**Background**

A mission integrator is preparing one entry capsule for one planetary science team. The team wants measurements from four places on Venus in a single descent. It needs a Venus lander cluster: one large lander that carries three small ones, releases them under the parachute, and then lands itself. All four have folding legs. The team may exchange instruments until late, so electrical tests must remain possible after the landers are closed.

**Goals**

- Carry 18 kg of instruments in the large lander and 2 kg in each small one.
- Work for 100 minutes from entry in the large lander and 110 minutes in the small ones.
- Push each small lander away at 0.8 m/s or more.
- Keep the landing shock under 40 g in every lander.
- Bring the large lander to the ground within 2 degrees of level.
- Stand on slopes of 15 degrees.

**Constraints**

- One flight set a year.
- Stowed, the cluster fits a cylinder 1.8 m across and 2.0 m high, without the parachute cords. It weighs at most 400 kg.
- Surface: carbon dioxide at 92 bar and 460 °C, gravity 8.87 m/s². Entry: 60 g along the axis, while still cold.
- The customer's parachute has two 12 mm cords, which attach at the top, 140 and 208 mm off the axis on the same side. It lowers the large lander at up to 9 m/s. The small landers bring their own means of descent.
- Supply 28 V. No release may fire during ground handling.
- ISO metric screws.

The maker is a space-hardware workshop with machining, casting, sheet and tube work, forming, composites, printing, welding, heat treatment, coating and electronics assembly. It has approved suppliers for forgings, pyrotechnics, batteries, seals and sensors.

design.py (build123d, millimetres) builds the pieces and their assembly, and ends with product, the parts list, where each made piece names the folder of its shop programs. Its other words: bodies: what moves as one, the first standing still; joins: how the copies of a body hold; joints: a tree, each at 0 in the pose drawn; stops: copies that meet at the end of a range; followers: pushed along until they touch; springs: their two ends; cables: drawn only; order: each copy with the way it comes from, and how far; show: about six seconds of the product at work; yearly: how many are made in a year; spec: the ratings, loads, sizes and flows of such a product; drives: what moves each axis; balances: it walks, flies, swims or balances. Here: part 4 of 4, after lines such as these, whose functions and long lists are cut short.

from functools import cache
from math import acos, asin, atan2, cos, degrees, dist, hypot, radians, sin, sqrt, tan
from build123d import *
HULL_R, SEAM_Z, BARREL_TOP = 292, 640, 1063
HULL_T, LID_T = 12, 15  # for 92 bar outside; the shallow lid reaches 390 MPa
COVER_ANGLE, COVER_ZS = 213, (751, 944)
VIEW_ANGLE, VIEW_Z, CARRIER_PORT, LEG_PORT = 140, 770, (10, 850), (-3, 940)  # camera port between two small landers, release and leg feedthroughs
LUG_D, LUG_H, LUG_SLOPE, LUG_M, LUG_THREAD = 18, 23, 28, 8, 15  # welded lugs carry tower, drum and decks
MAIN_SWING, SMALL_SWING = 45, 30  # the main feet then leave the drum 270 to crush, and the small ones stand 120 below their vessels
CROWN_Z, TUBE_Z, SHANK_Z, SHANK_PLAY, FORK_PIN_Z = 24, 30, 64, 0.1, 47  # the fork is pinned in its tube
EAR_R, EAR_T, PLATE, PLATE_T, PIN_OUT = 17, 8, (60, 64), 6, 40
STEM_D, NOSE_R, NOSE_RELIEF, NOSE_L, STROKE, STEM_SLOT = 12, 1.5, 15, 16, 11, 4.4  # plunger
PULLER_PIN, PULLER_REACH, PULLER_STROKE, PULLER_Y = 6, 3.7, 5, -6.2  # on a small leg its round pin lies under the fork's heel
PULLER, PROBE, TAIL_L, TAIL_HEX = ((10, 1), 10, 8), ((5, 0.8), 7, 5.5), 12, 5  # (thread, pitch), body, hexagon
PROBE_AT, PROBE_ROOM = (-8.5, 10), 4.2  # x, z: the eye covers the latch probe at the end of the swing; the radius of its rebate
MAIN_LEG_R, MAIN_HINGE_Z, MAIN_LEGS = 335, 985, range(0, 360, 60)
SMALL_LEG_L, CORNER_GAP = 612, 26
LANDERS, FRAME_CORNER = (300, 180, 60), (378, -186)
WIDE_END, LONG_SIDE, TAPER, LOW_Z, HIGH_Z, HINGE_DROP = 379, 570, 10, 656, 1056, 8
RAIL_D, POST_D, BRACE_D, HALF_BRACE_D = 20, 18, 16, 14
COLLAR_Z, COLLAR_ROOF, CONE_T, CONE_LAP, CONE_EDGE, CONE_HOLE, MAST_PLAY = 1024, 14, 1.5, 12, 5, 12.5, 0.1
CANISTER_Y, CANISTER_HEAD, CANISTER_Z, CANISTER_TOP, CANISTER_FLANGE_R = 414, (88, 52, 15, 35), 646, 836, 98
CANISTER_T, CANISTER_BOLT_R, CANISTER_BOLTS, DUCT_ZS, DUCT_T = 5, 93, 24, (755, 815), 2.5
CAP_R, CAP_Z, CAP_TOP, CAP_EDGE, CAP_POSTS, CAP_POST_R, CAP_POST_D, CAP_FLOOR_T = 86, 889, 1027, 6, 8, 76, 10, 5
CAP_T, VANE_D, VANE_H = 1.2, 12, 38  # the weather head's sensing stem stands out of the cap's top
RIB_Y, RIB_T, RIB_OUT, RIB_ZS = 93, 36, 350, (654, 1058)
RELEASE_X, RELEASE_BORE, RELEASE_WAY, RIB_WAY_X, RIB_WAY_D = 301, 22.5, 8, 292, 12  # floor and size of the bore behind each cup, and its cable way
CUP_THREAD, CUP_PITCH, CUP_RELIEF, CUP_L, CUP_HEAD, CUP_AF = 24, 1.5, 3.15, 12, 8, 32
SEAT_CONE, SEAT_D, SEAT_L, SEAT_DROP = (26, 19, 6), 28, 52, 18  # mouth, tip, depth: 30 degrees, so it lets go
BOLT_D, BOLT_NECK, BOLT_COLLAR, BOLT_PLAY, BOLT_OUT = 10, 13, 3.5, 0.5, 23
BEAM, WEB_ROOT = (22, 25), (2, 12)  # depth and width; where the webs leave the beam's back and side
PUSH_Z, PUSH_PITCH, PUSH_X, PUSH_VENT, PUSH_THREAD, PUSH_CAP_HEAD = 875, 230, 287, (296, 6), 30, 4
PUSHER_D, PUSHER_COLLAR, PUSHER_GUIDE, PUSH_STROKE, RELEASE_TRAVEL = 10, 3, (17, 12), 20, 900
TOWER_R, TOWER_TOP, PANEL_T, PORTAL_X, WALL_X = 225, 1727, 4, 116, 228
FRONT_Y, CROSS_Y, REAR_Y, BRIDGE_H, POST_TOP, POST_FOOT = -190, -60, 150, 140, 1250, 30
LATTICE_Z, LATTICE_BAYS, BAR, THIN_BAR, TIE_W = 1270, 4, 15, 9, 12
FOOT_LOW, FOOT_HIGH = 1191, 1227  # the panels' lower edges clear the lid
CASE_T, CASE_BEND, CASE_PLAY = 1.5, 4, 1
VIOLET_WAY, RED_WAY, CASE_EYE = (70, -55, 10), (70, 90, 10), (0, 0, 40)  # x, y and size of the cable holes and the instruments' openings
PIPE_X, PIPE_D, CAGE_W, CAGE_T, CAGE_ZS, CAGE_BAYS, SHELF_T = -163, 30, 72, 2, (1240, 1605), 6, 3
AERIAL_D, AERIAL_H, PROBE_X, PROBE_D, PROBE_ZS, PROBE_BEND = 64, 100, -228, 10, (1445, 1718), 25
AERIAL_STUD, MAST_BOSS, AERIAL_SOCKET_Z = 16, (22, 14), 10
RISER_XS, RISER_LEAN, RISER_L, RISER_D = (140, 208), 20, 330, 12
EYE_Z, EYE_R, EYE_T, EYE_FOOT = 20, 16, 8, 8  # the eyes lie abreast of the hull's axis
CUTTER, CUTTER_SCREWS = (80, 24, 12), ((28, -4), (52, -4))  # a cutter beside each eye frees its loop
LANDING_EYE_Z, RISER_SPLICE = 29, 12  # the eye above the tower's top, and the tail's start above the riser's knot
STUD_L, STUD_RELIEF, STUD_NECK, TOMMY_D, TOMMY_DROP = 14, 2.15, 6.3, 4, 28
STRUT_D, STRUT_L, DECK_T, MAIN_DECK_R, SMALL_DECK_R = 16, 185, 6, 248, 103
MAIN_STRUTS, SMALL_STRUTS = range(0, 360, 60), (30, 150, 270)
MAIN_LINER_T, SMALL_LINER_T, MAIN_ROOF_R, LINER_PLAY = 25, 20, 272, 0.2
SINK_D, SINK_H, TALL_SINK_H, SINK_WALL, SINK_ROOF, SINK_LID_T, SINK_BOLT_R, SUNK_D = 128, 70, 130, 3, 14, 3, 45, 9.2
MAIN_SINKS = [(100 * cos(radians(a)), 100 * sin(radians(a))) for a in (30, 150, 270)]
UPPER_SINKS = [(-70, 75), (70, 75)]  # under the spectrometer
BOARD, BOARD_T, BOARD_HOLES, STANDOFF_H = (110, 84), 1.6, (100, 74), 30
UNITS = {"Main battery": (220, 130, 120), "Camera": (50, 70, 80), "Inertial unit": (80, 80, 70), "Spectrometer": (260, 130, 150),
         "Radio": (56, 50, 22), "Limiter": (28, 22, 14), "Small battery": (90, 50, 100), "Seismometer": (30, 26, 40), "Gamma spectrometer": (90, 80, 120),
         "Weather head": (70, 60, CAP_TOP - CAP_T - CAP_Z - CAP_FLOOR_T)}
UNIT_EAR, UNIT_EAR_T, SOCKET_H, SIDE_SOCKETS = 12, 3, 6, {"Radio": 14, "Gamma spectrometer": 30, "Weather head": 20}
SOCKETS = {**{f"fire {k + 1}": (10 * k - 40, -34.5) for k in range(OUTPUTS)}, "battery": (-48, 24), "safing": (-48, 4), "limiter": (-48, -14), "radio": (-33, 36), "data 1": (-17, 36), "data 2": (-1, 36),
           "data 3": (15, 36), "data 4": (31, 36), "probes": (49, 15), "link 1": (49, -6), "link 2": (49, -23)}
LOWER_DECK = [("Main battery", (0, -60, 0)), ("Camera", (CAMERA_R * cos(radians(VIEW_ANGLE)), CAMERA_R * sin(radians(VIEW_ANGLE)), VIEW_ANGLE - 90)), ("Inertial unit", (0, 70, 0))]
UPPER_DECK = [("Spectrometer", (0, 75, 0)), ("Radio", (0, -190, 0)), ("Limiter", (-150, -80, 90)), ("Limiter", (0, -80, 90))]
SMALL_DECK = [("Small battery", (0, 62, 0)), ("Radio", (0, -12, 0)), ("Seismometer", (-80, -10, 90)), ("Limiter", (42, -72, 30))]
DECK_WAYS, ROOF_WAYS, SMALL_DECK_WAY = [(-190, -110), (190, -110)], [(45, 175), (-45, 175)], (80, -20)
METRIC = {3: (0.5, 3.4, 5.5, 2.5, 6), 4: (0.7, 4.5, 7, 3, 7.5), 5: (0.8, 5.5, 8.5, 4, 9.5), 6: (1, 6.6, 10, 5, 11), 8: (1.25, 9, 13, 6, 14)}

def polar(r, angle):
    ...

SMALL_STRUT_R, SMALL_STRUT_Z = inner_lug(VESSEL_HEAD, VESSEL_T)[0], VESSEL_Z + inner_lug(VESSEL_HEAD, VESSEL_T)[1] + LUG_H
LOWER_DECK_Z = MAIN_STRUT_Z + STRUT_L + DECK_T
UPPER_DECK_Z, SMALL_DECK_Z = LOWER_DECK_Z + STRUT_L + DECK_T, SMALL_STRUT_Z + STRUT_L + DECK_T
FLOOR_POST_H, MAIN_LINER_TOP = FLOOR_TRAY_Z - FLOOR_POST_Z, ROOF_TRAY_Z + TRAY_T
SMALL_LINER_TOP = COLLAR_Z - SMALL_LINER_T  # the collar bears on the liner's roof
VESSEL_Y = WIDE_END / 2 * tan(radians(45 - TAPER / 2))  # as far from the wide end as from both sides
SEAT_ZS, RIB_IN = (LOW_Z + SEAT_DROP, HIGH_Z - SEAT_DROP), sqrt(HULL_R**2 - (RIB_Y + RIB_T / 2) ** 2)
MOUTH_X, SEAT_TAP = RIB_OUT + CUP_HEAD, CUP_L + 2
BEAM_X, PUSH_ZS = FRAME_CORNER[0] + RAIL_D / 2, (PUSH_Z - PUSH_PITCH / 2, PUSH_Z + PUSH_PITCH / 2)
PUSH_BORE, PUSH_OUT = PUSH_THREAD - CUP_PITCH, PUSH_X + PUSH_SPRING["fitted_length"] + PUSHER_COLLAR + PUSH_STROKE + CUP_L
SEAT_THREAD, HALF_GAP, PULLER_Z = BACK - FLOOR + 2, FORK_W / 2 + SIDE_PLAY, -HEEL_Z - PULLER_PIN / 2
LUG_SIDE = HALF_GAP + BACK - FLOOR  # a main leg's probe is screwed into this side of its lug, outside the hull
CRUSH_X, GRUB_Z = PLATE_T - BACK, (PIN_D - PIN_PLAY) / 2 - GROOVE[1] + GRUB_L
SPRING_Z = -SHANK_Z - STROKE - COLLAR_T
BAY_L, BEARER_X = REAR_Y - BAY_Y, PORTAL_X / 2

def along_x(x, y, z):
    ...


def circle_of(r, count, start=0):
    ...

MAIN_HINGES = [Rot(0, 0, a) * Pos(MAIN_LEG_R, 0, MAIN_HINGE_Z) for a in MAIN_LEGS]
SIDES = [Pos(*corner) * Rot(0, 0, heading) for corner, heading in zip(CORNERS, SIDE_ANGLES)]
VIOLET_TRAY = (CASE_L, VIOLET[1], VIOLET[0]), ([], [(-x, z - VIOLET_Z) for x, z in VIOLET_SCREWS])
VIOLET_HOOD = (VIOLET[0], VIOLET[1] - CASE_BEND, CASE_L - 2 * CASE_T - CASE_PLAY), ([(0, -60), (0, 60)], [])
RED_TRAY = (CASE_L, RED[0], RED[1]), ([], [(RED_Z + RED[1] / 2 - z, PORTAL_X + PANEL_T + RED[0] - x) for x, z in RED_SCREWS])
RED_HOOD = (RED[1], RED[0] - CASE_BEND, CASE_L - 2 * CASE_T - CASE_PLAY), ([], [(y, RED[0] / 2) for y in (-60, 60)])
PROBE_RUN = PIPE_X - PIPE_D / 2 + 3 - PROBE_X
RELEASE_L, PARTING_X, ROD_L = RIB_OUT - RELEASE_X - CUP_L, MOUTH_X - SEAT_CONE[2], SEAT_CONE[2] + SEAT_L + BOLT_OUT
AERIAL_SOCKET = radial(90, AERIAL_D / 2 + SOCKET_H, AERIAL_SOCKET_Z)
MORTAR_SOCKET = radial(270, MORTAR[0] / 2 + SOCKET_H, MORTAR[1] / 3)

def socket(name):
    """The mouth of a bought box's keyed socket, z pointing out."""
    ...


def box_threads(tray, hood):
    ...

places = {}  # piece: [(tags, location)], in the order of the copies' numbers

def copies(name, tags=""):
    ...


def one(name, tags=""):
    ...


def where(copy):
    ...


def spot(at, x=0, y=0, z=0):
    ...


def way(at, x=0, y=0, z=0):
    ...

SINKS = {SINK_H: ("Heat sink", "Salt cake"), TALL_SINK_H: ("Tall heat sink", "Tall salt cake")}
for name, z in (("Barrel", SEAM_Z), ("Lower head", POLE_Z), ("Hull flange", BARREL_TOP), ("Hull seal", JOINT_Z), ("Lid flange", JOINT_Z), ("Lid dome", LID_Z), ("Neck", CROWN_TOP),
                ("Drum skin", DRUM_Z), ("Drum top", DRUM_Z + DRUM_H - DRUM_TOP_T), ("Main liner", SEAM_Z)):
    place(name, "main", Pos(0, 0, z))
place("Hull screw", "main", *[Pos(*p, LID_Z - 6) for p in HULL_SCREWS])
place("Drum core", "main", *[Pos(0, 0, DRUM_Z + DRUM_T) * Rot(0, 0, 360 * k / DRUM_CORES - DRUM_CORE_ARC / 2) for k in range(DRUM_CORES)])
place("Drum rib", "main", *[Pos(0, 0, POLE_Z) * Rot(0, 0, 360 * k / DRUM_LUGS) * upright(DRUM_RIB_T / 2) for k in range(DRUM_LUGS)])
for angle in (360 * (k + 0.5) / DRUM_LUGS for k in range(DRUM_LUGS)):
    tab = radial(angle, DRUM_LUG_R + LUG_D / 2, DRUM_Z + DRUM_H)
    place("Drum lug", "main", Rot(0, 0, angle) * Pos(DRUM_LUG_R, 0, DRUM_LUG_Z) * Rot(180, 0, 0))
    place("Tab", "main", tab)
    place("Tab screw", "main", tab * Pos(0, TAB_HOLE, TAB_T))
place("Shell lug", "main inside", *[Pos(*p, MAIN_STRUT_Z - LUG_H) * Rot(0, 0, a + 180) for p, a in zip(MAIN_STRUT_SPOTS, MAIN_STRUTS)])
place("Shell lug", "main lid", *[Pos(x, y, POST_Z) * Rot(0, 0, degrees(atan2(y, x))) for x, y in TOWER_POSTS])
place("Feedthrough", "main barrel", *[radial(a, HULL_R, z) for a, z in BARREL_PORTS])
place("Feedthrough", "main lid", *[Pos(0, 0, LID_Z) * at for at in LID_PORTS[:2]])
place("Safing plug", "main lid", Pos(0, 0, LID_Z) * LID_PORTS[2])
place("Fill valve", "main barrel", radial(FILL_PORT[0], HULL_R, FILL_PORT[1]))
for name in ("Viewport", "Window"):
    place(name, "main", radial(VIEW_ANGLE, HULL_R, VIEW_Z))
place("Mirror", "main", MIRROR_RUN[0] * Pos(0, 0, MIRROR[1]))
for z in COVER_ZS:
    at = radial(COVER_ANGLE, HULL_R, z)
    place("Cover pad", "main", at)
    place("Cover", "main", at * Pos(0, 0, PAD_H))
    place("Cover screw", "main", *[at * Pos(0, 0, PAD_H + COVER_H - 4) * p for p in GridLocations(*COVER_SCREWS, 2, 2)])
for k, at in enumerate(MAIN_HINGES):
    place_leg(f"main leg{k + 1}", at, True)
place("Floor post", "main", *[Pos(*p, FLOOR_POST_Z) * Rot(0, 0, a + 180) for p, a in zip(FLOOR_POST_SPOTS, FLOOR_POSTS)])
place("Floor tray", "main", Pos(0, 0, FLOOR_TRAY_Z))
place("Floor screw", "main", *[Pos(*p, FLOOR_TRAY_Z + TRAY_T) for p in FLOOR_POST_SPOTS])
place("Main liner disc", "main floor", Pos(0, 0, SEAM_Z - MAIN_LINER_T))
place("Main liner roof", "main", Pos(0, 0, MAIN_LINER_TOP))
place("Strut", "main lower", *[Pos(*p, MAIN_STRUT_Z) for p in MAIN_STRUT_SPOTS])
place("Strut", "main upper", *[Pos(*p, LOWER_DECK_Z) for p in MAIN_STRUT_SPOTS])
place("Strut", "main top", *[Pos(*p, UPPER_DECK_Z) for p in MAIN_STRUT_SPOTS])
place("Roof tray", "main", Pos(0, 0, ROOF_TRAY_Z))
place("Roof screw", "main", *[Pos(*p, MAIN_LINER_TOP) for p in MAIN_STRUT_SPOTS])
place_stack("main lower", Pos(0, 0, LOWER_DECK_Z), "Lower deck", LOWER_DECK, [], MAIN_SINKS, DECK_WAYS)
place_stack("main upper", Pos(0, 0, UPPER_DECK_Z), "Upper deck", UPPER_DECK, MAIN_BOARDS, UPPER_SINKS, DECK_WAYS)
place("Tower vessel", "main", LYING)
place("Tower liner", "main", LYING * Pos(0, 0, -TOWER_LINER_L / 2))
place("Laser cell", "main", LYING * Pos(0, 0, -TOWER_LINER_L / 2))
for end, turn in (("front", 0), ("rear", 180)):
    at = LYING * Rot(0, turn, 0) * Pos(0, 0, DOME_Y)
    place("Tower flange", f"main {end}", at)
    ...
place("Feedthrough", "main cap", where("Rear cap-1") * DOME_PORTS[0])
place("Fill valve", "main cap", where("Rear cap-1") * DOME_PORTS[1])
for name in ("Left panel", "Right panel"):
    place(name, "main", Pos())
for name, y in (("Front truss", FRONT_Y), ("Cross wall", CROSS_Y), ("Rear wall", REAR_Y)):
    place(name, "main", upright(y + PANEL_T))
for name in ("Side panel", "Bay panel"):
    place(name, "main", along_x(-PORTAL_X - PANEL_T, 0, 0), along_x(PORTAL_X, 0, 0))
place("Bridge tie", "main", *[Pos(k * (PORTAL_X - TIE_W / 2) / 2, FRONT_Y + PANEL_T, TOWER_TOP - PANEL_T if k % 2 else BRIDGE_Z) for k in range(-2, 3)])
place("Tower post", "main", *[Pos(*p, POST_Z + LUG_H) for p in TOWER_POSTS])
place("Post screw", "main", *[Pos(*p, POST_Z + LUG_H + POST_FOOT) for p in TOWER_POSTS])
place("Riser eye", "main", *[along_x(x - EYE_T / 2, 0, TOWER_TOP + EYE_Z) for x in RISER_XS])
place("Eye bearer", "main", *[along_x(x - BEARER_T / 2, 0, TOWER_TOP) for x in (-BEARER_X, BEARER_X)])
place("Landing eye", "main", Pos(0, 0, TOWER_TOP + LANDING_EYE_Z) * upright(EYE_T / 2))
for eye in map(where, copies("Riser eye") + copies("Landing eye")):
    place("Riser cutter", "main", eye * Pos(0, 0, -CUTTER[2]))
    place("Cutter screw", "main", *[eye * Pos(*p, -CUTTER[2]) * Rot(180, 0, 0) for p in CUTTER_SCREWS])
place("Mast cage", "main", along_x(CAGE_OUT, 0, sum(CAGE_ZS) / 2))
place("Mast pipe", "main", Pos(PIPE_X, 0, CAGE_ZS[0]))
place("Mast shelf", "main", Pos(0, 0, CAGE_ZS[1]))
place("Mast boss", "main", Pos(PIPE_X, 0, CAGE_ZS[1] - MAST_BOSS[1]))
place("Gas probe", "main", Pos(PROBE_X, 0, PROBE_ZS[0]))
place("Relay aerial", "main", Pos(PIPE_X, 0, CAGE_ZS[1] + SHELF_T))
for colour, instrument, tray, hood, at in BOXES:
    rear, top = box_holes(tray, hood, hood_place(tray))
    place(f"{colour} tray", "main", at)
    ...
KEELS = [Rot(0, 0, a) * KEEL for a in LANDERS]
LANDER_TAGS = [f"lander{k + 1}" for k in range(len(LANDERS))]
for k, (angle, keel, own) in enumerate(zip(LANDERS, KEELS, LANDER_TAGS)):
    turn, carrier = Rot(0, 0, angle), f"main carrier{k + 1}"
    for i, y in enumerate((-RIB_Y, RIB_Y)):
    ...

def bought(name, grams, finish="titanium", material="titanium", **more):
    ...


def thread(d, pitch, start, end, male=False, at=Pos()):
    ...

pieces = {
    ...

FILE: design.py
    "Gamma spectrometer": bought("gamma-ray spectrometer in a vacuum jacket with its own heat store, 500 C, 28 V 2 W", 1500, "stainless steel", "stainless steel"),
    "Weather head": bought("pressure, temperature and wind sensor head with a sensing stem, 500 C, 28 V 1 W", 900, "stainless steel", "stainless steel", threads=[thread(VANE_D, 1, UNITS["Weather head"][2], UNITS["Weather head"][2] + 12, True)]),
    "Radiometer": bought("net flux radiometer in a vacuum jacket, 28 V 5 W", 3000, threads=[thread(4, 0.7, 0, -10, at=at) for at in box_threads(VIOLET_TRAY, VIOLET_HOOD)]),
    "Nephelometer": bought("nephelometer in a vacuum jacket, 28 V 5 W", 3500, threads=[thread(4, 0.7, 0, -10, at=at) for at in box_threads(RED_TRAY, RED_HOOD)]),
}
pieces["Strut"]["threads"] = [thread(LUG_M, METRIC[LUG_M][0], -STUD_RELIEF, -STUD_L, True), thread(LUG_M, METRIC[LUG_M][0], STRUT_L, STRUT_L - LUG_THREAD)]
pieces["Shell lug"]["threads"] = [thread(LUG_M, METRIC[LUG_M][0], LUG_H, LUG_H - LUG_THREAD)]
for name, d in (("Seat cup", CUP_THREAD), ("Push cap", PUSH_THREAD)):
    pieces[name]["threads"] = [thread(d, CUP_PITCH, -CUP_RELIEF, -CUP_L, True)]
for name, y in (("Carrier rib", -RIB_Y), ("Push rib", RIB_Y)):
    pieces[name]["threads"] = [thread(CUP_THREAD, CUP_PITCH, 0, -SEAT_TAP, at=along_x(RIB_OUT, y, z)) for z in SEAT_ZS]
pieces["Push rib"]["threads"] += [thread(PUSH_THREAD, CUP_PITCH, 0, -SEAT_TAP, at=along_x(PUSH_OUT, RIB_Y, z)) for z in PUSH_ZS]

LEGS = range(1, len(places["Plunger"]) + 1)
MAIN_COUNT = len(MAIN_LEGS)
LEG_PIECES = ("Main fork", "Fork", "Main leg", "Small leg", "Blade", "Leg eye", "Leg tip", "Ram", "Ram guide", "Ram ring", "Crush sleeve", "Bush", "Spring seat", "Cross pin", "Jack screw", "Main spring", "Small spring")


def leg_part(k, main, small):
    return one(main if k <= MAIN_COUNT else small, f"leg{k}")


def swing_of(k):
    return MAIN_SWING if k <= MAIN_COUNT else SMALL_SWING


def owner(k):
    return "main" if k <= MAIN_COUNT else LANDER_TAGS[(k - MAIN_COUNT - 1) // 8]


moving = {
    **{f"leg {k}": [c for name in LEG_PIECES for c in copies(name, f"leg{k}")] for k in LEGS},
    **{f"plunger {k}": [f"Plunger-{k}"] for k in LEGS},
    **{f"release pin {k}": [f"Puller pin-{k}"] for k in LEGS},
    **{f"pusher {k + 1}": [c] for k, c in enumerate(copies("Pusher"))},
}
taken = {c for group in moving.values() for c in group}
bodies = {**{tag: [c for name in places for c in copies(name, tag) if c not in taken] for tag in ["main"] + LANDER_TAGS}, **moving}

joints, stops, followers, springs, drives = [], [], [], [], []
for k, (angle, own) in enumerate(zip(LANDERS, LANDER_TAGS)):
    out, carrier = way(Rot(0, 0, angle), x=1), f"carrier{k + 1}"
    joints.append({"name": f"separation {k + 1}", "type": "slide", "on": "main", "moves": own, "at": spot(where(one("Seat cone", own))), "axis": out, "range": [0, RELEASE_TRAVEL], "comes_out": True,
                   "holds_by": [one("Release case", f"{carrier} level0"), one("Release rod", f"{own} level0")]})
    stops.append({"joint": f"separation {k + 1}", "at": 0, "between": [one("Seat cone", own), one("Seat cup", carrier)]})
    for pusher, spring, cap in zip(*[copies(name, carrier) for name in ("Pusher", "Push spring", "Push cap")]):
        name = pusher.lower().replace("-", " ")
        joints.append({"name": name, "type": "slide", "on": "main", "moves": name, "at": spot(where(pusher)), "axis": out, "range": [0, PUSH_STROKE]})
        followers.append({"joint": name, "between": [pusher, one("Seat beam", own)], "toward": 1})
        stops.append({"joint": name, "at": PUSH_STROKE, "between": [pusher, cap]})
        springs.append({"copy": spring, "from": ["main", spot(where(spring))], "to": [name, spot(where(pusher))]})
for k in LEGS:
    fork, spring = leg_part(k, "Main fork", "Fork"), leg_part(k, "Main spring", "Small spring")
    at = where(fork)
    first = {f"release pin {k}": PULLER_STROKE}
    if k <= MAIN_COUNT and MAIN_LEGS[k - 1] in LANDERS:
        first[f"separation {LANDERS.index(MAIN_LEGS[k - 1]) + 1}"] = RELEASE_TRAVEL
    if k > MAIN_COUNT:
        first[f"separation {LANDER_TAGS.index(owner(k)) + 1}"] = RELEASE_TRAVEL
    joints += [
        {"name": f"release pin {k}", "type": "slide", "on": owner(k), "moves": f"release pin {k}", "at": spot(where(f"Puller pin-{k}")), "axis": way(where(f"Puller pin-{k}"), z=-1), "range": [0, PULLER_STROKE]},
        {"name": f"leg {k}", "type": "hinge", "on": owner(k), "moves": f"leg {k}", "at": spot(at), "axis": way(at, y=-1), "range": [0, swing_of(k)], "after": first, "holds_by": [f"Puller pin-{k}", leg_part(k, "Leg eye", "Fork")]},
        {"name": f"plunger {k}", "type": "slide", "on": f"leg {k}", "moves": f"plunger {k}", "at": spot(at, z=-TUBE_Z), "axis": [0, 0, 1], "range": [0, STROKE]},
    ]
    stops += [{"joint": f"leg {k}", "at": swing_of(k), "between": [fork, f"Crush pad-{k}"]}]
    followers.append({"joint": f"plunger {k}", "between": [f"Plunger-{k}", leg_part(k, "Main cam", "Cam")], "toward": 1})
    springs.append({"copy": spring, "from": [f"leg {k}", spot(where(spring))], "to": [f"plunger {k}", spot(at, z=SPRING_Z)]})
    drives.append({"joint": f"release pin {k}", "by": [f"Puller case-{k}", f"Puller pin-{k}"], "rated": 450, "peak": 450, "speed": 200, "brake": True})


# Welds are electron-beam on the vessels and TIG under argon elsewhere.
def joined(kind, names, other):
    return [[name, other, kind] for name in ([names] if isinstance(names, str) else names)]


def welds(other, *names):
    return [pair for name in names for pair in joined("weld", name, other)]


joins = [
    *welds("Barrel-1", "Lower head-1", "Hull flange-1", "Viewport-1", copies("Feedthrough", "barrel"), copies("Cover pad"), copies("Main lug"), copies("Carrier rib"), copies("Push rib"), "Mirror-1"),
    *welds("Barrel-1", copies("Latch block"), copies("Fill valve", "barrel")),
    *welds("Lower head-1", copies("Drum lug"), copies("Drum rib"), copies("Shell lug", "main inside"), copies("Floor post")),
    *welds("Lid dome-1", "Lid flange-1", "Neck-1", copies("Shell lug", "lid"), copies("Feedthrough", "main lid"), one("Safing plug", "main")),
    *welds("Rear cap-1", copies("Feedthrough", "cap"), copies("Fill valve", "cap")),
    *welds("Tower vessel-1", "Neck-1", copies("Tower flange")),
    *welds("Drum top-1", "Drum skin-1", copies("Tab", "main")),
    *welds("Cross wall-1", "Left panel-1", "Right panel-1", copies("Side panel"), copies("Bay panel"), copies("Bridge tie"), copies("Tower post")[2:4]),
    *welds("Front truss-1", copies("Side panel"), copies("Bridge tie")),
    *welds("Rear wall-1", copies("Bay panel"), copies("Riser eye"), copies("Eye bearer"), copies("Tower post")[4:]),
    *welds("Cross wall-1", copies("Riser eye"), copies("Eye bearer")),
    *welds("Landing eye-1", copies("Eye bearer")),
    *welds("Side panel-1", "Left panel-1", "Tower post-1"),
    *welds("Side panel-2", "Right panel-1", "Tower post-2"),
    *welds("Mast cage-1", "Bay panel-1", "Mast shelf-1"),
    *welds("Mast pipe-1", "Mast shelf-1", "Gas probe-1"),
    *welds("Mast shelf-1", "Mast boss-1"),
    *joined("glue", copies("Drum core"), "Drum skin-1"),  # silicate cement, as on the liners and crush pads
    *joined("glue", ["Main liner disc-1", "Barrel-1"], "Main liner-1"),
    *joined("glue", "Main liner roof-1", "Roof tray-1"),
    *[[foil, liner, "glue"] for foil, liner in zip(copies("Liner foil"), copies("Small liner disc"))],
    *joined("glue", copies("Tower liner disc", "rear"), "Tower liner-1"),
    *[[lid, can, "glue"] for lid, can in zip(copies("Heat sink lid"), copies("Heat sink") + copies("Tall heat sink"))],  # epoxy
]

for k in LEGS:
    tube = leg_part(k, "Main leg", "Small leg")
    if k <= MAIN_COUNT:
        joins += welds(tube, copies("Blade", f"leg{k}"), copies("Leg eye", f"leg{k}"))
    else:
        tip, ram, guide, crushed = [one(name, f"leg{k}") for name in ("Leg tip", "Ram", "Ram guide", "Crush sleeve")]
        joins += welds(tube, guide) + welds(ram, tip, copies("Ram ring", f"leg{k}")) + joined("glue", [tip, guide], crushed)
        joins += joined("press", copies("Small pin", f"leg{k}"), one("Clevis", f"leg{k}"))
    joins += joined("press", copies("Bush", f"leg{k}") + copies("Cross pin", f"leg{k} fork"), leg_part(k, "Main fork", "Fork"))
    joins += joined("press", copies("Cross pin", f"leg{k}"), tube) + joined("glue", f"Crush pad-{k}", leg_part(k, "Main lug", "Clevis"))
for own in LANDER_TAGS:
    rails = lambda tags: [c for name in ("Wide rail", "Long rail", "Narrow rail") for c in copies(name, f"{own} {tags}")]
    webs = [one("Vessel web", own), one("Canister web", own)]
    joins += welds(one("Seat beam", own), copies("Seat cone", own)[2:], webs) + welds(one("Vessel", own), webs[0]) + welds(one("Canister", own), webs[1])
    for j in range(2):
        joins += welds(rails(f"side3 level{j}")[0], copies("Seat cone", f"{own} level{j}"), one("Back plate", own))
    for i in range(4):
        posts, tags = [one("Corner post", f"{own} side{j % 4}") for j in (i, i + 1)], f"{own} side{i}"
        braces, halves = copies("Brace", tags), copies("Upper half brace", tags) + copies("Lower half brace", tags)
        for j, post in enumerate(posts):
            joins += welds(post, rails(f"side{i}"), braces, halves[j : j + 1], copies("Clevis", tags)[j])
        joins += welds(rails(f"side{i} level1")[0], copies("Clevis", tags)) + welds(rails(f"side{i} level0")[0], braces, halves[1:])
        if braces:
            joins += welds(braces[0], halves)
    joins += welds(one("Brace", f"{own} side3"), one("Back plate", own))
    joins += welds(one("Vessel", own), one("Pole boss", own), one("Vessel flange", own), copies("Duct", own), copies("Shell lug", own))
    joins += welds(one("Canister", own), one("Canister flange", own), copies("Duct", own)) + welds(one("Canister", own), copies("Fin", own))
    joins += welds(one("Vessel lid", own), one("Vessel lid flange", own), one("Mast collar", own), copies("Feedthrough", f"{own} lid"), one("Safing plug", own), one("Fill valve", own), one("Drogue lug", own))
    joins += welds(one("Mast collar", own), one("Feedthrough", f"{own} collar"))
    joins += welds(one("Canister lid", own), one("Feedthrough", f"{own} canister"), copies("Cap post", own)) + welds(one("Cap floor", own), copies("Cap post", own))
    joins += joined("glue", [one("Small liner disc", f"{own} floor"), one("Vessel", own)], one("Small liner", own))
    joins += joined("rests", copies("Small liner disc", f"{own} roof"), one("Small liner", own))  # it lies loose under the lid


# Electrics, all. Each lander has its own battery. Every cable but the small batteries' leads holds its own return core.
# Rail 28 V: lithium battery (main 20 A, small 10 A) -> "battery" socket -> 5 A fuse -> main switch -> regulator, and radio and instruments, each behind a 2 A fuse of its own.
#   The main switch is off during the cruise. The entry closes an inertia switch; after 1 to 2.3 s of that the main switch has latched itself on from its own output,
#   so a knock starts nothing. The latch needs no controller: it holds through any reset, and through 8 s without supply.
#   The "link" sockets wake a board for tests; it switches off only if its controller drives the latch empty for a second.
# Rail 5 V, 40 mA: diode and 100 uF, which bridge a dip of 50 ms -> the board's regulator -> controller and latch probes.
# Firing rail 28 V, 25 ms for one output at a time, or for the two bolts of a beam together: its own 10 A fuse -> "safing" loop through the safing plug -> arming switch
#   -> "limiter" loop through 2 ohms on the deck -> nine "fire" sockets, each with a low-side switch.
#   A bridge of 1 ohm with 0.65 in its leads takes 6.6 A from a sagging battery and 7.7 from a fresh one, and two together 4.3 to 5 each; one that shorts takes 10.6, and the limiter 5.6 J.
#   The safing plug is the stop: without it no release can fire. Sockets that carry different things differ in their pins, so no plug fits a wrong one.
# Data: one RS-485 pair runs through both main boards (link 1 to link 1), their instruments, the transceiver, both test connectors, and the umbilicals to the small landers.
# Main, first board: fire 1 to 6 and probes -> a feedthrough under each leg -> its puller and latch probe; fire 8, then 7 -> lid -> the outer and the inner riser's cutter, once the small landers have left;
#   fire 9 -> lid -> the landing eye's cutter, at the touchdown; data 1 to 4 -> spectrometer, laser cell, inertial unit, nephelometer; link 2 -> upper test connector.
# Main, second board: fire 1 to 9 -> three feedthroughs -> separation bolts; link 2 and probes -> the same -> umbilicals, whose open loops report each separation;
#   radio -> transceiver -> lid -> relay aerial; data 1 to 3 -> camera, radiometer, lower test connector.
# Small: link 1 <- umbilical, and nothing is fired until its loop has opened; then fire 9 -> lid -> drogue mortar, and once the lander hangs upright fire 1 to 8 -> lid -> a four-core cable to each corner,
#   whose second pair runs on to the next puller. A corner's two feeds share a pin, so the lid's feedthroughs pass 8, and 6 with the umbilical's 5;
#   radio -> transceiver -> collar feedthrough -> aerial; data 1 to 3 -> seismometer, weather head, gamma spectrometer.
# Every lead has a service loop that lets its lid or deck be lifted; they are drawn at their shortest
cables = []


def lead(body, *points, d=2, finish="#c8641e fabric"):
    """Nickel-plated copper in glass braid, along straight runs with rounded corners."""
    points, through = [Vector(p) for p in points], []
    runs = [b - a for a, b in zip(points, points[1:])]
    for k, p in enumerate(points):
        before, after = runs[max(k - 1, 0)], runs[min(k, len(runs) - 1)]
        cut = min(max(4 * d * tan(radians(before.get_angle(after) / 2)), d), *(run.length * (0.95 if run in (runs[0], runs[-1]) else 0.48) for run in (before, after)))
        for q, run in [(p, after)] if k in (0, len(runs)) else [(p - before.normalized() * cut, before), (p + after.normalized() * cut, after)]:
            through.append([body, [round(v, 2) for v in q], [round(v, 4) for v in run.normalized()]])
    cables.append({"d": d, "finish": finish, "through": through})


def sheathed(body, *points, d=1.5):
    """Mineral-insulated cable, for the outside."""
    lead(body, *points, d=d, finish="stainless steel")


def leaving(at, length, x=0, y=0):
    return [spot(at, x, y), spot(at, x, y, length)]


def entering(at, length, x=0, y=0):
    return leaving(at, length, x, y)[::-1]


def from_board(board, name, level, x=0, y=0):
    at = where(board) * Pos(*SOCKETS[name], BOARD_T)
    return leaving(at, level - at.position.Z, x, y)


def to_unit(copy, length, x=0):
    return entering(where(copy) * socket(copy.rpartition("-")[0]), length, x)


def stem(copy):
    return where(copy) * Pos(0, 0, 1 - HULL_T) * Rot(180, 0, 0)


def around(r, first, last, z):
    turn = (last - first + 180) % 360 - 180
    steps = max(round(abs(turn) / 25), 1)
    return [(*polar(r, first + turn * k / steps), z) for k in range(steps + 1)] if abs(turn) > 8 else [(*polar(r, last), z)]


def heading(point):
    return degrees(atan2(point[1], point[0]))


def shaft(xy, first, last, x=0, y=0):
    return [(xy[0] + x, xy[1] + y, z) for z in (first, last)]


def mouth(copy):
    return where(copy) * Pos(0, 0, 8)


def tail(copy):
    return where(copy) * Pos(0, 0, -TAIL_L) * Rot(180, 0, 0)


PAIR, QUAD = 2.5, 3  # firing cables of two and four copper cores
FIRST, SECOND = copies("Sequencer board", "main")
LEVEL, UNDER, OVER, RING = UPPER_DECK_Z + 62, UPPER_DECK_Z - 25, MAIN_LINER_TOP + MAIN_LINER_T + 25, 215
barrel_ports = copies("Feedthrough", "barrel")
test_ports, carrier_ports, leg_ports = barrel_ports[: len(COVER_ZS)], barrel_ports[len(COVER_ZS) : -MAIN_COUNT], barrel_ports[-MAIN_COUNT:]
lead("main", *from_board(FIRST, "link 1", LEVEL - 4), *from_board(SECOND, "link 1", LEVEL - 4)[::-1], d=QUAD)
for k, (port, hinge) in enumerate(zip(leg_ports, MAIN_HINGES)):
    for name, unit, z, aside, d in ((f"fire {k + 1}", f"Puller case-{k + 1}", LEVEL + 3 * k, -2, PAIR), ("probes", f"Latch probe-{k + 1}", LEVEL + 20 + 3 * k, 2, 2)):
        out, end = from_board(FIRST, name, z, y=0 if name != "probes" else 2.5 * k - 6), entering(stem(port), 45, y=aside)
        lead("main", *out, *around(RING, 270, heading(end[0]), z), *end, d=d)
        beside = [spot(hinge, CRUSH_X, -LUG_SIDE - TAIL_L, -EAR_R), spot(hinge, CRUSH_X, -LUG_SIDE - TAIL_L - 7, PROBE_AT[1])] if name == "probes" else []
        sheathed("main", *leaving(mouth(port), 9, y=aside), *beside, *entering(tail(unit), 7 if beside else 20), d=d)
feeds = [(SECOND, "data 3", test_ports[0], (0, 0), 2), (FIRST, "link 2", test_ports[1], (0, 0), 2)]
for k, port in enumerate(carrier_ports):
    runs = [(f"fire {3 * k + i}", PAIR) for i in (1, 2, 3)] + [("link 2", PAIR), ("probes", 1.5)]
    feeds += [(SECOND, name, port, pin, d) for (name, d), pin in zip(runs, circle_of(4, len(runs)))]
slots = {hole: circle_of(8, 12) for hole in DECK_WAYS}
for k, (board, name, port, pin, d) in enumerate(feeds):
    out, end = from_board(board, name, LEVEL + 38 + 2.5 * k), entering(stem(port), 45, *pin)
    hole, z = DECK_WAYS[end[0][0] > 0], UNDER - 1.5 * k
    down = [] if end[0][2] > UPPER_DECK_Z else [*shaft(hole, out[1][2], z, *slots[hole].pop()), *around(RING + 10, heading(hole) + 12, heading(end[0]) + 12, z)]
    lead("main", *out, *(down or [(*polar(RING, heading(end[0])), out[1][2])]), *end, d=d)
for k, (board, hole) in enumerate(zip((FIRST, SECOND), DECK_WAYS)):
    side = 2 * k - 1
    lead("main", *from_board(board, "battery", LEVEL + 84), *shaft(hole, LEVEL + 84, UNDER - 28), *to_unit("Main battery-1", UNDER - 28 - LOWER_DECK_Z - UNITS["Main battery"][2] - SOCKET_H, 2.5 * side), d=4, finish="red fabric")
    lead("main", *from_board(board, "safing", LEVEL + 106 + 3 * k), *shaft(ROOF_WAYS[1], LEVEL + 106 + 3 * k, OVER, 3 * side), *entering(stem(one("Safing plug", "main")), 25, 3 * side), d=3, finish="red fabric")
    end = to_unit(copies("Limiter", "main")[k], 34)
    lead("main", *from_board(board, "limiter", end[0][2]), *end, d=3, finish="red fabric")
    unit, z = ("Inertial unit-1", "Camera-1")[k], LOWER_DECK_Z + 98 + 6 * k  # under the upper deck's salt
    end = to_unit(unit, z - LOWER_DECK_Z - UNITS[unit[:-2]][2] - SOCKET_H)
    lead("main", *from_board(board, ("data 3", "data 1")[k], LEVEL + 88), *shaft(hole, LEVEL + 88, z, -4 * side), (130 * side, 20, z), *end)
end = to_unit("Spectrometer-1", 8)
lead("main", *from_board(FIRST, "data 1", end[0][2]), *end)
end, (port, second_port) = to_unit(one("Radio", "main"), 12, -2), copies("Feedthrough", "main lid")
lead("main", *from_board(SECOND, "radio", LEVEL + 92), (*end[0][:2], LEVEL + 92), *end)
end = to_unit(one("Radio", "main"), 16, 2)[::-1]
lead("main", *end, (*end[1][:2], LEVEL + 110), *shaft(ROOF_WAYS[0], LEVEL + 110, OVER, 4), *entering(stem(port), 25, 3), finish="black fabric")
for k, (board, name, through, d) in enumerate(((SECOND, "data 2", port, 2), (FIRST, "data 4", port, 2), (FIRST, "data 2", second_port, 2), *[(FIRST, f"fire {i}", second_port, PAIR) for i in (7, 8, 9)])):
    z, slot = LEVEL + 103 + 2 * k, polar(7, 140 + 40 * k)
    lead("main", *from_board(board, name, z), *shaft(ROOF_WAYS[0], z, OVER, *slot), *entering(stem(through), 25, *polar(4, 140 + 50 * k)), d=d)
head, second_head, gap = mouth(port), mouth(second_port), FOOT_HIGH - 3
# Two capillaries leak gas from the probe: one through the lid to the spectrometer, one through the rear cap to the laser cell
sheathed("main", *leaving(head, 9, -3, -4), (-40, 66, gap + 9), (-95, 36, gap + 2), (-118, 22, gap - 1), (PIPE_X - 6, -2, gap - 2), (PIPE_X - 6, -2, PROBE_ZS[0] - 8), (PROBE_X + PROBE_RUN, -2, PROBE_ZS[0]))
inlet = to_unit("Spectrometer-1", 4, 4)
sheathed("main", *leaving(stem(port), 25, y=4), *shaft(ROOF_WAYS[0], OVER, inlet[0][2], y=5), *inlet)
cap_port = one("Feedthrough", "cap")
end = entering(mouth(cap_port), 20, 2)
sheathed("main", (PROBE_X + PROBE_RUN, 2, PROBE_ZS[0]), (PIPE_X - 6, 2, PROBE_ZS[0] - 8), (PIPE_X - 6, 2, gap - 2), (-118, 30, gap - 1), (-95, 46, gap + 3), (-10, 150, gap + 40), (*end[0][:2], gap + 60), *end)
end = entering(mouth(cap_port), 20, -2)
sheathed("main", *leaving(second_head, 25, y=-4), (*end[0][:2], gap + 60), *end, d=QUAD)
for x, d, finish in ((2, 1.5, "stainless steel"), (-2, 2, "#c8641e fabric")):
    lead("main", spot(stem(cap_port), -x), spot(where("Laser cell-1"), -x, 0, -SOCKET_H), d=d, finish=finish)
cage_side = CAGE_W / 2 + 2
sheathed("main", *leaving(head, 12, -4), (-40, 70, gap + 12), (-95, 41, gap + 4), (-118, cage_side, gap), *shaft((PIPE_X, cage_side), gap, CAGE_ZS[1] - 40), *entering(where("Relay aerial-1") * AERIAL_SOCKET, 14))
end = entering(where("Violet tray-1") * Pos(*VIOLET_WAY[:2], CASE_T) * Rot(180, 0, 0), 50)
sheathed("main", *leaving(head, 30, 0, 4), *shaft((102, end[0][1]), gap + 50, end[0][2] - 20), *end)
end = entering(where("Red tray-1") * Pos(*RED_WAY[:2], CASE_T) * Rot(180, 0, 0), 12)
sheathed("main", *leaving(head, 12, 4), (95, 105, gap + 2), (118, 105, gap - 5), (end[0][0], end[0][1], gap - 5), *end)
for k, cutter in enumerate(copies("Riser cutter")):
    end, behind = spot(where(cutter), CUTTER[0] - CUTTER[1] / 2, 0, CUTTER[2] / 2), REAR_Y + PANEL_T + 6
    x, turn = (end[0], []) if k < len(RISER_XS) else (PORTAL_X + BAR / 2, [(end[0] + 20, *end[1:])])
    sheathed("main", *leaving(second_head, 20 + 4 * k, 4 * k - 2, 3), (PORTAL_X / 2, behind, POST_TOP + 20 + 4 * k), *shaft((x, behind), POST_TOP + 20 + 4 * k, end[2]), *turn, end, d=PAIR)
for angle, port in zip(LANDERS, carrier_ports):
    turn = Rot(0, 0, angle)
    for j, z in enumerate(SEAT_ZS):
        for side in (-1, 1):
            run = [polar(HULL_R + 20, CARRIER_PORT[0] + side / 2), *([(HULL_R + 8, 0)] if side < 0 else []), (RIB_WAY_X + 2, side * (RIB_Y - RIB_T)), (RIB_WAY_X, side * RIB_Y), (RELEASE_X, side * RIB_Y)]
            sheathed("main", *leaving(mouth(port), 12, 2.5 * side, 6 * j - 3), *[spot(turn, *p, z) for p in run], d=PAIR if j or side > 0 else QUAD)

for angle, keel, own in zip(LANDERS, KEELS, LANDER_TAGS):
    vessel, board, ports = keel * Pos(0, VESSEL_Y), one("Sequencer board", own), copies("Feedthrough", f"{own} lid")
    on = lambda *points: [spot(vessel, *p) for p in points]
    top, attic, holes = SMALL_LINER_TOP - 5, COLLAR_Z + 6, [polar(SMALL_STRUT_R, a + 60) for a in SMALL_STRUTS]
    for side, colour in ((2, "red"), (-2, "black")):
        z = top - 6 - side
        lead(own, *from_board(board, "battery", z, y=side), *to_unit(one("Small battery", own), z - SMALL_DECK_Z - UNITS["Small battery"][2] - SOCKET_H, side), finish=f"{colour} fabric")
    lead(own, *from_board(board, "safing", top), *on(*shaft(holes[0], top, attic)), *entering(stem(one("Safing plug", own)), 12), d=3, finish="red fabric")
    end = to_unit(one("Limiter", own), 34)
    lead(own, *from_board(board, "limiter", end[0][2]), *end, d=3, finish="red fabric")
    cases = copies("Puller case", own)
    runs = [(f"fire {k + 1}", ports[k not in (1, 2, 3, 4)]) for k in range(len(cases))] + [("fire 9", ports[0]), ("link 1", ports[1])]
    for k, ((name, port), slot) in enumerate(zip(runs, circle_of(8, len(runs)))):
        z = top - 3 - k
        lead(own, *from_board(board, name, z), *on(*shaft(holes[0], z, attic, *slot)), *entering(stem(port), 10, *polar(4, 50 * k)), d=PAIR)
    lead(own, *from_board(board, "data 1", SMALL_DECK_Z + 66), *to_unit(one("Seismometer", own), 66 - UNITS["Seismometer"][2] - SOCKET_H))
    end = to_unit(one("Radio", own), 20, -2)
    lead(own, *from_board(board, "radio", SMALL_DECK_Z + 72), (*end[0][:2], SMALL_DECK_Z + 72), *end)
    end, feed = to_unit(one("Radio", own), 24, 2)[::-1], one("Feedthrough", f"{own} collar")
    lead(own, *end, (*end[1][:2], top - 30), *on(*shaft(holes[2], top - 30, attic + 20)), *entering(stem(feed), 40), finish="black fabric")
    sheathed(own, spot(mouth(feed)), spot(where(one("Aerial", own)), z=-AERIAL_STUD))
    feed, span = one("Feedthrough", f"{own} canister"), CANISTER_Y - VESSEL_Y
    for name, side, end in (("data 2", 1, on((0, span - 68, DUCT_ZS[1] + 4), (0, span - 60, CANISTER_TOP - 2), (0, span, CANISTER_TOP - 2)) + [spot(stem(feed))]), ("data 3", -1, to_unit(one("Gamma spectrometer", own), 15))):
        z = DUCT_ZS[1] + 4 * side
        lead(own, *from_board(board, name, SMALL_DECK_Z + 62 + 3 * side), *on(*shaft(SMALL_DECK_WAY, SMALL_DECK_Z + 62 + 3 * side, z, 4 * side), *around(92, 15, 65, z), (0, 88, z), (0, 125, z)), *end)
    end = to_unit(one("Weather head", own), 14)
    sheathed(own, *leaving(mouth(feed), 9), (*end[0][:2], CAP_Z - 9), *end)
    tails, z = [tail(c) for c in cases], HIGH_Z + (RAIL_D + QUAD) / 2 + 0.5
    for k in range(4):  # corner k lies between pullers 2k - 1 and 2k; its feed runs on top of a long rail
        fed, other = (tails[2 * k], tails[2 * k - 1]) if k % 2 else (tails[2 * k - 1], tails[2 * k])
        reach = CORNER_GAP * tan(radians(45 + TAPER / 2 * (1 if k > 1 else -1))) - TAIL_L + RAIL_D / 2
        sheathed(own, spot(fed, y=2), spot(fed, y=2, z=reach), spot(other, y=2), d=PAIR)
        side, head = keel * SIDES[(3, 1, 1, 3)[k]], mouth(ports[k in (0, 3)])
        middle, s = (side.inverse() * head).position.X, (side.inverse() * fed).position.X
        step = 1 if s > middle else -1
        sheathed(own, *leaving(head, 16, *polar(3.5, 225 + 90 * k)), spot(side, middle + 30 * step, 0, z + 2), spot(side, middle + 60 * step, 0, z), spot(side, s - 24 * step, 0, z), spot(side, s, 24, z + 3),
                 spot(side, s, 24, HIGH_Z - HINGE_DROP + PULLER_Z + 2), spot(fed, y=-2), d=QUAD)
    sheathed(own, *leaving(mouth(ports[0]), 22, -3.5), *entering(where(one("Drogue mortar", own)) * MORTAR_SOCKET, 12), d=PAIR)
    turn, climb, low = Rot(0, 0, angle), (BEAM_X + 4, RIB_Y - BEAM[1]), SEAT_ZS[0] + SEAT_D  # the umbilical's lead runs over the cone, and up beside the beam
    sheathed(own, *leaving(where(one("Umbilical plug", own)) * Pos(0, 0, ROD_L), 10), *[spot(turn, x, -RIB_Y, low) for x in (PARTING_X + ROD_L + 10, climb[0])],
             *[spot(turn, *p) for p in shaft(climb, low, z + 6)], *entering(mouth(ports[1]), 20, 3.5), d=QUAD)

knots = [Pos(*spot(where(eye), y=EYE_R)) * Rot(0, RISER_LEAN, 0) for eye in copies("Riser eye")]
for knot in knots:  # the parachute's risers are looped through cutter and eye; they are drawn straight and cut short
    lead("main", spot(knot), spot(knot, z=RISER_L), d=RISER_D, finish="black fabric")
beside = where("Landing eye-1") * Pos(0, 0, EYE_T + RISER_D / 2)  # the inner riser's tail lies along the landing eye, and is looped through it in the same way
lead("main", spot(beside), spot(beside, BEARER_X + 2 * RISER_D, -RISER_D / 2, RISER_D / 2), spot(knots[0], z=RISER_SPLICE), d=RISER_D, finish="black fabric")


def put(name, tags="", side=(0, 0, 1), travel=60):
    """Steps that bring these copies in, each from that side of its own."""
    steps = {}
    for copy in copies(name, tags):
        steps.setdefault(tuple(round(v, 5) + 0.0 for v in way(where(copy), *side)), []).append(copy)
    return [{"put": names, "from": list(source), "travel": travel} for source, names in steps.items()]


def steered(name, tags, *moves):
    """The same by several moves, from the copy's place outward."""
    return [{"put": [copy], "path": [way(where(copy), *move) for move in moves]} for copy in copies(name, tags)]


def lowered(names):
    return [{"put": names, "from": [0, 0, 1], "travel": 40}]


def start(name, tags=""):
    return [{"put": [one(name, tags)]}]


def group(name, steps, source=(0, 0, 1), travel=100):
    return [{"group": name, "steps": steps}, {"put": ["@" + name], "from": list(source), "travel": travel}]


BELOW, FRONT, BEHIND = (0, 0, -1), (0, 1, 0), (0, -1, 0)


def stack_steps(tags, name, units, sinks, depth=SINK_H):
    steps, (can, cake) = start(name, tags) + put("Grommet", tags, travel=15), SINKS[depth]
    for k in range(sinks):
        sink = f"{tags} sink{k}"
        steps += group(sink, start(can, sink) + put(cake, sink, BELOW, depth) + put("Heat sink lid", sink, BELOW), BELOW)
    steps += put("Sink screw", tags)
    for unit in dict(units):
        if unit != "Camera":
            steps += put(unit, tags) + put("Unit screw", f"{tags} {unit}")
    return steps + put("Standoff", tags) + put("Sequencer board", tags) + put("Board screw", tags)


def leg_steps(k):
    """The jack screw draws the plunger back while cam and pin go in, and is then backed off."""
    own, at, main = f"leg{k}", where(f"Plunger-{k}"), k <= MAIN_COUNT
    if main:
        steps = start("Main leg", own) + put("Blade", own, BELOW, 20) + put("Leg eye", own, (-1, 0, 0), 20)
    else:
        ram = start("Ram", own) + put("Leg tip", own, BELOW, 20) + put("Crush sleeve", own, travel=270) + put("Ram guide", own, travel=130)
        steps = start("Small leg", own) + group(f"{own} ram", ram + put("Ram ring", f"{own} lower", travel=120) + put("Ram ring", f"{own} upper", travel=15), BELOW, 130)
    steps += put("Cross pin", f"{own} seat", travel=35) + put("Spring seat", own, travel=220) + put("Main spring" if main else "Small spring", own, travel=210)
    fork = start("Main fork" if main else "Fork", own) + put("Bush", own, travel=10) + put("Jack screw", own, BELOW, 20) + put("Plunger", own, BELOW, 60)
    steps += group(f"{own} fork", fork, travel=70) + put("Cross pin", f"{own} fork", travel=35) + put("Main cam" if main else "Cam", own, FRONT, 60)
    pin = put("Main pin", own, travel=55) + put("Set screw", own, travel=15) if main else put("Small pin", own, travel=36)
    return put("Crush pad", own, travel=20) + group(own, steps, way(at, x=1), 50) + pin


def puller_steps(k):
    at = where(f"Plunger-{k}")
    path = [[0, 0, 25], way(at, y=-45), way(at, x=300)] if k <= MAIN_COUNT else [way(at, x=-38), way(at, y=25 if k % 2 else -25), [0, 0, 80]]
    return [{"put": [f"Puller case-{k}", f"Puller pin-{k}"], "path": path}]


def box_steps(colour, instrument, source, travel):
    box = start(f"{colour} tray") + put(instrument, travel=130) + put(f"{colour} hood", side=BELOW, travel=130) + put("Hood screw", colour)
    return group(colour, box, source, travel) + put("Box screw", colour)


# Seat cones and tabs are tacked in place with their mates as the jig, and welded after those are taken away again
def lander_steps(own):
    frame = start("Wide rail", f"{own} level0")
    frame += lowered(copies("Long rail", f"{own} level0")) + lowered(copies("Narrow rail", f"{own} level0")) + lowered(copies("Corner post", own))
    for i in (1, 3):
        tags = f"{own} side{i}"
        halves = [{"put": [c], "from": way(where(c), x=-1), "travel": 20} for c in (one("Upper half brace", tags), one("Lower half brace", tags))]
        frame += group(f"{tags} cross", start("Brace", tags) + halves, travel=420)
    frame += [step for name in ("Wide rail", "Long rail", "Narrow rail") for step in lowered(copies(name, f"{own} level1"))]
    frame += put("Clevis", own, (1, 0, 0), 20) + put("Seat cone", own, BEHIND, 10) + put("Back plate", own, BELOW, 30) + put("Seat beam", own, travel=30)
    out = way(where(one("Duct", own)), z=1)
    canister = start("Canister", own) + put("Fin", own, (1, 0, 0), 15) + put("Canister flange", own)
    shells = start("Vessel", own) + put("Pole boss", own, BELOW) + put("Vessel flange", own) + put("Shell lug", own, travel=350) + put("Duct", own, travel=20) + group(f"{own} canister", canister, out, 20)
    steps = frame + group(f"{own} vessels", shells, BELOW, 400) + put("Vessel web", own, FRONT, 15) + steered("Canister web", own, (0, 5, 0), (0, 0, -250))
    floor, roof = [start("Small liner disc", f"{own} {end}") + put("Liner foil", f"{own} {end}", BELOW, 10) for end in ("floor", "roof")]
    steps += group(f"{own} floor", floor, travel=360) + put("Strut", own, travel=400) + put("Small liner", own, travel=340)
    steps += group(f"{own} deck", stack_steps(f"{own} deck", "Small deck", SMALL_DECK, 1, TALL_SINK_H), travel=340) + put("Deck screw", own) + group(f"{own} roof", roof, travel=70) + put("Vessel seal", own, travel=80)
    lid = start("Vessel lid flange", own) + put("Vessel lid", own) + put("Mast collar", own) + put("Feedthrough", f"{own} collar") + put("Feedthrough", f"{own} lid") + put("Safing plug", own) + put("Fill valve", own) + put("Drogue lug", own)
    steps += group(f"{own} lid", lid) + put("Vessel screw", own, travel=40) + put("Canister seal", own)
    hung = start("Canister lid", own) + put("Feedthrough", f"{own} canister") + put("Cap post", own) + put("Cap floor", own) + put("Gamma spectrometer", own) + put("Unit screw", f"{own} gamma", travel=15)
    steps += group(f"{own} canister lid", hung, travel=350) + put("Canister screw", own, travel=30) + put("Weather head", own) + put("Unit screw", f"{own} weather", travel=15) + put("Cap", own, BELOW, 180) + put("Cap nut", own)
    steps += group(f"{own} mast", start("Mast cone", own) + put("Aerial", own) + put("Aerial nut", own)) + put("Cone screw", own, travel=12) + put("Drogue mortar", own)
    legs = [k for k in LEGS if owner(k) == own]
    return steps + [step for k in legs[::2] + legs[1::2] for step in puller_steps(k)] + [step for k in legs for step in leg_steps(k)]


lid = start("Lid flange") + put("Lid dome") + put("Shell lug", "lid") + put("Feedthrough", "main lid") + put("Safing plug", "main") + put("Neck") + put("Tower vessel", side=FRONT) + put("Tower flange")
tower = start("Cross wall") + put("Side panel", side=FRONT) + put("Front truss") + put("Bridge tie", side=(0, 0, 1), travel=10)
tower += put("Left panel", side=(-1, -1, 0)) + put("Right panel", side=(1, -1, 0)) + put("Bay panel", side=FRONT) + put("Rear wall", side=BELOW) + put("Riser eye", side=FRONT) + put("Tower post", side=BELOW)
tower += put("Eye bearer", side=FRONT) + put("Landing eye", side=FRONT)
tower += group("mast", start("Mast pipe") + put("Mast cage", side=BELOW) + put("Gas probe", side=(-1, 0, 0)) + group("shelf", start("Mast shelf") + put("Mast boss", side=BELOW), travel=130), (-1, 0, 0), 130)

order = start("Barrel") + put("Lower head", side=BELOW) + put("Hull flange") + put("Drum lug") + put("Drum rib", side=BEHIND) + put("Shell lug", "main inside", travel=600) + put("Floor post", travel=600)
order += put("Feedthrough", "barrel") + put("Fill valve", "barrel") + [{**put("Viewport")[0], "put": ["Viewport-1", "Window-1"]}] + put("Latch block", side=(1, 0, 0))
order += put("Mirror", side=(1, 0, 0)) + put("Cover pad") + put("Main lug", side=(1, 0, 0)) + put("Carrier rib", side=(1, 0, 0)) + put("Push rib", side=(1, 0, 0)) + put("Cover") + put("Cover screw")
order += put("Floor tray", travel=500) + put("Floor screw", travel=500) + put("Main liner disc", "floor", travel=500) + put("Strut", "lower", travel=570) + put("Main liner", travel=460)
order += group("lower deck", stack_steps("main lower", "Lower deck", LOWER_DECK, len(MAIN_SINKS)), travel=450)
order += [{"put": ["Camera-1"], "path": [way(where("Camera-1"), y=-40), [0, 0, 380]]}] + put("Unit screw", "Camera") + put("Strut", "upper", travel=380)
order += group("upper deck", stack_steps("main upper", "Upper deck", UPPER_DECK, len(UPPER_SINKS)), travel=270)
order += put("Strut", "top", travel=200) + put("Roof tray") + put("Roof screw") + put("Main liner roof") + put("Hull seal")
order += group("lid", lid) + put("Hull screw", travel=40) + put("Tower liner", travel=310) + put("Laser cell", travel=320) + put("Tower liner disc") + put("Tower seal") + put("Tower cap")
order += group("rear cap", start("Rear cap") + put("Feedthrough", "cap") + put("Fill valve", "cap"), FRONT, 60) + put("Tower screw", travel=20)
order += group("tower", tower + box_steps("Violet", "Radiometer", BELOW, 540), travel=350) + put("Post screw", travel=60) + put("Relay aerial", travel=130)
order += box_steps("Red", "Nephelometer", (1, 0, 0), 160)
order += group("drum", start("Drum skin") + put("Drum core", travel=450) + group("drum top", start("Drum top") + put("Tab", "main", FRONT)), BELOW) + put("Tab screw", "main", travel=20)
order += [step for k in range(1, MAIN_COUNT + 1) for step in leg_steps(k) + puller_steps(k)] + [{"put": [c], "path": [way(at, y=-35), way(at, x=300)]} for c, at in zip(copies("Latch probe"), MAIN_HINGES)]
order += put("Riser cutter", side=FRONT, travel=30) + put("Cutter screw", travel=25)
for fixed, leaves in (("Release case", "Release rod"), ("Umbilical socket", "Umbilical plug")):
    order += [{"put": [case, rod], "from": way(where(case), z=1), "travel": 60} for case, rod in zip(copies(fixed), copies(leaves))]
order += put("Seat cup", travel=100) + put("Push spring", travel=100) + put("Pusher") + put("Push cap", travel=40)

for angle, own in zip(LANDERS, LANDER_TAGS):
    order += group(own, lander_steps(own), way(Rot(0, 0, angle), x=1), 120) + steered("Release nut", f"{own} rib0", (0, 0, BOLT_OUT + 0.3), (-40, 0, 0)) + steered("Release nut", f"{own} rib1", (0, 0, BOLT_OUT + 0.3), (40, 0, 0))

product = {
    "name": "Venus lander cluster",
    "yearly": 1,
    "pieces": pieces,
    "bodies": bodies,
    "joins": joins,
    "joints": joints,
    "stops": stops,
    "followers": followers,
    "springs": springs,
    "drives": drives,
    "cables": cables,
    "order": order,
    "balances": True,
    "show": [
        {"move": {f"separation {k + 1}": RELEASE_TRAVEL for k in range(len(LANDERS))}, "seconds": 2.5},
        {"move": {f"release pin {k}": PULLER_STROKE for k in LEGS}, "seconds": 0.3},
        {"move": {f"leg {k}": SMALL_SWING for k in LEGS if k > MAIN_COUNT}, "seconds": 1.6},
        {"move": {f"leg {k}": MAIN_SWING for k in LEGS if k <= MAIN_COUNT}, "seconds": 1.8},
    ],
    "spec": {
        "grams": 320000,
        "volts": 28,
        "flows": [{"of": "air", "bar": 0.02, "in": [PIPE_X, 0, CAGE_ZS[0] + 3], "out": [PROBE_X, 0, PROBE_ZS[1] - 3], "bore": 6}],
    },
}
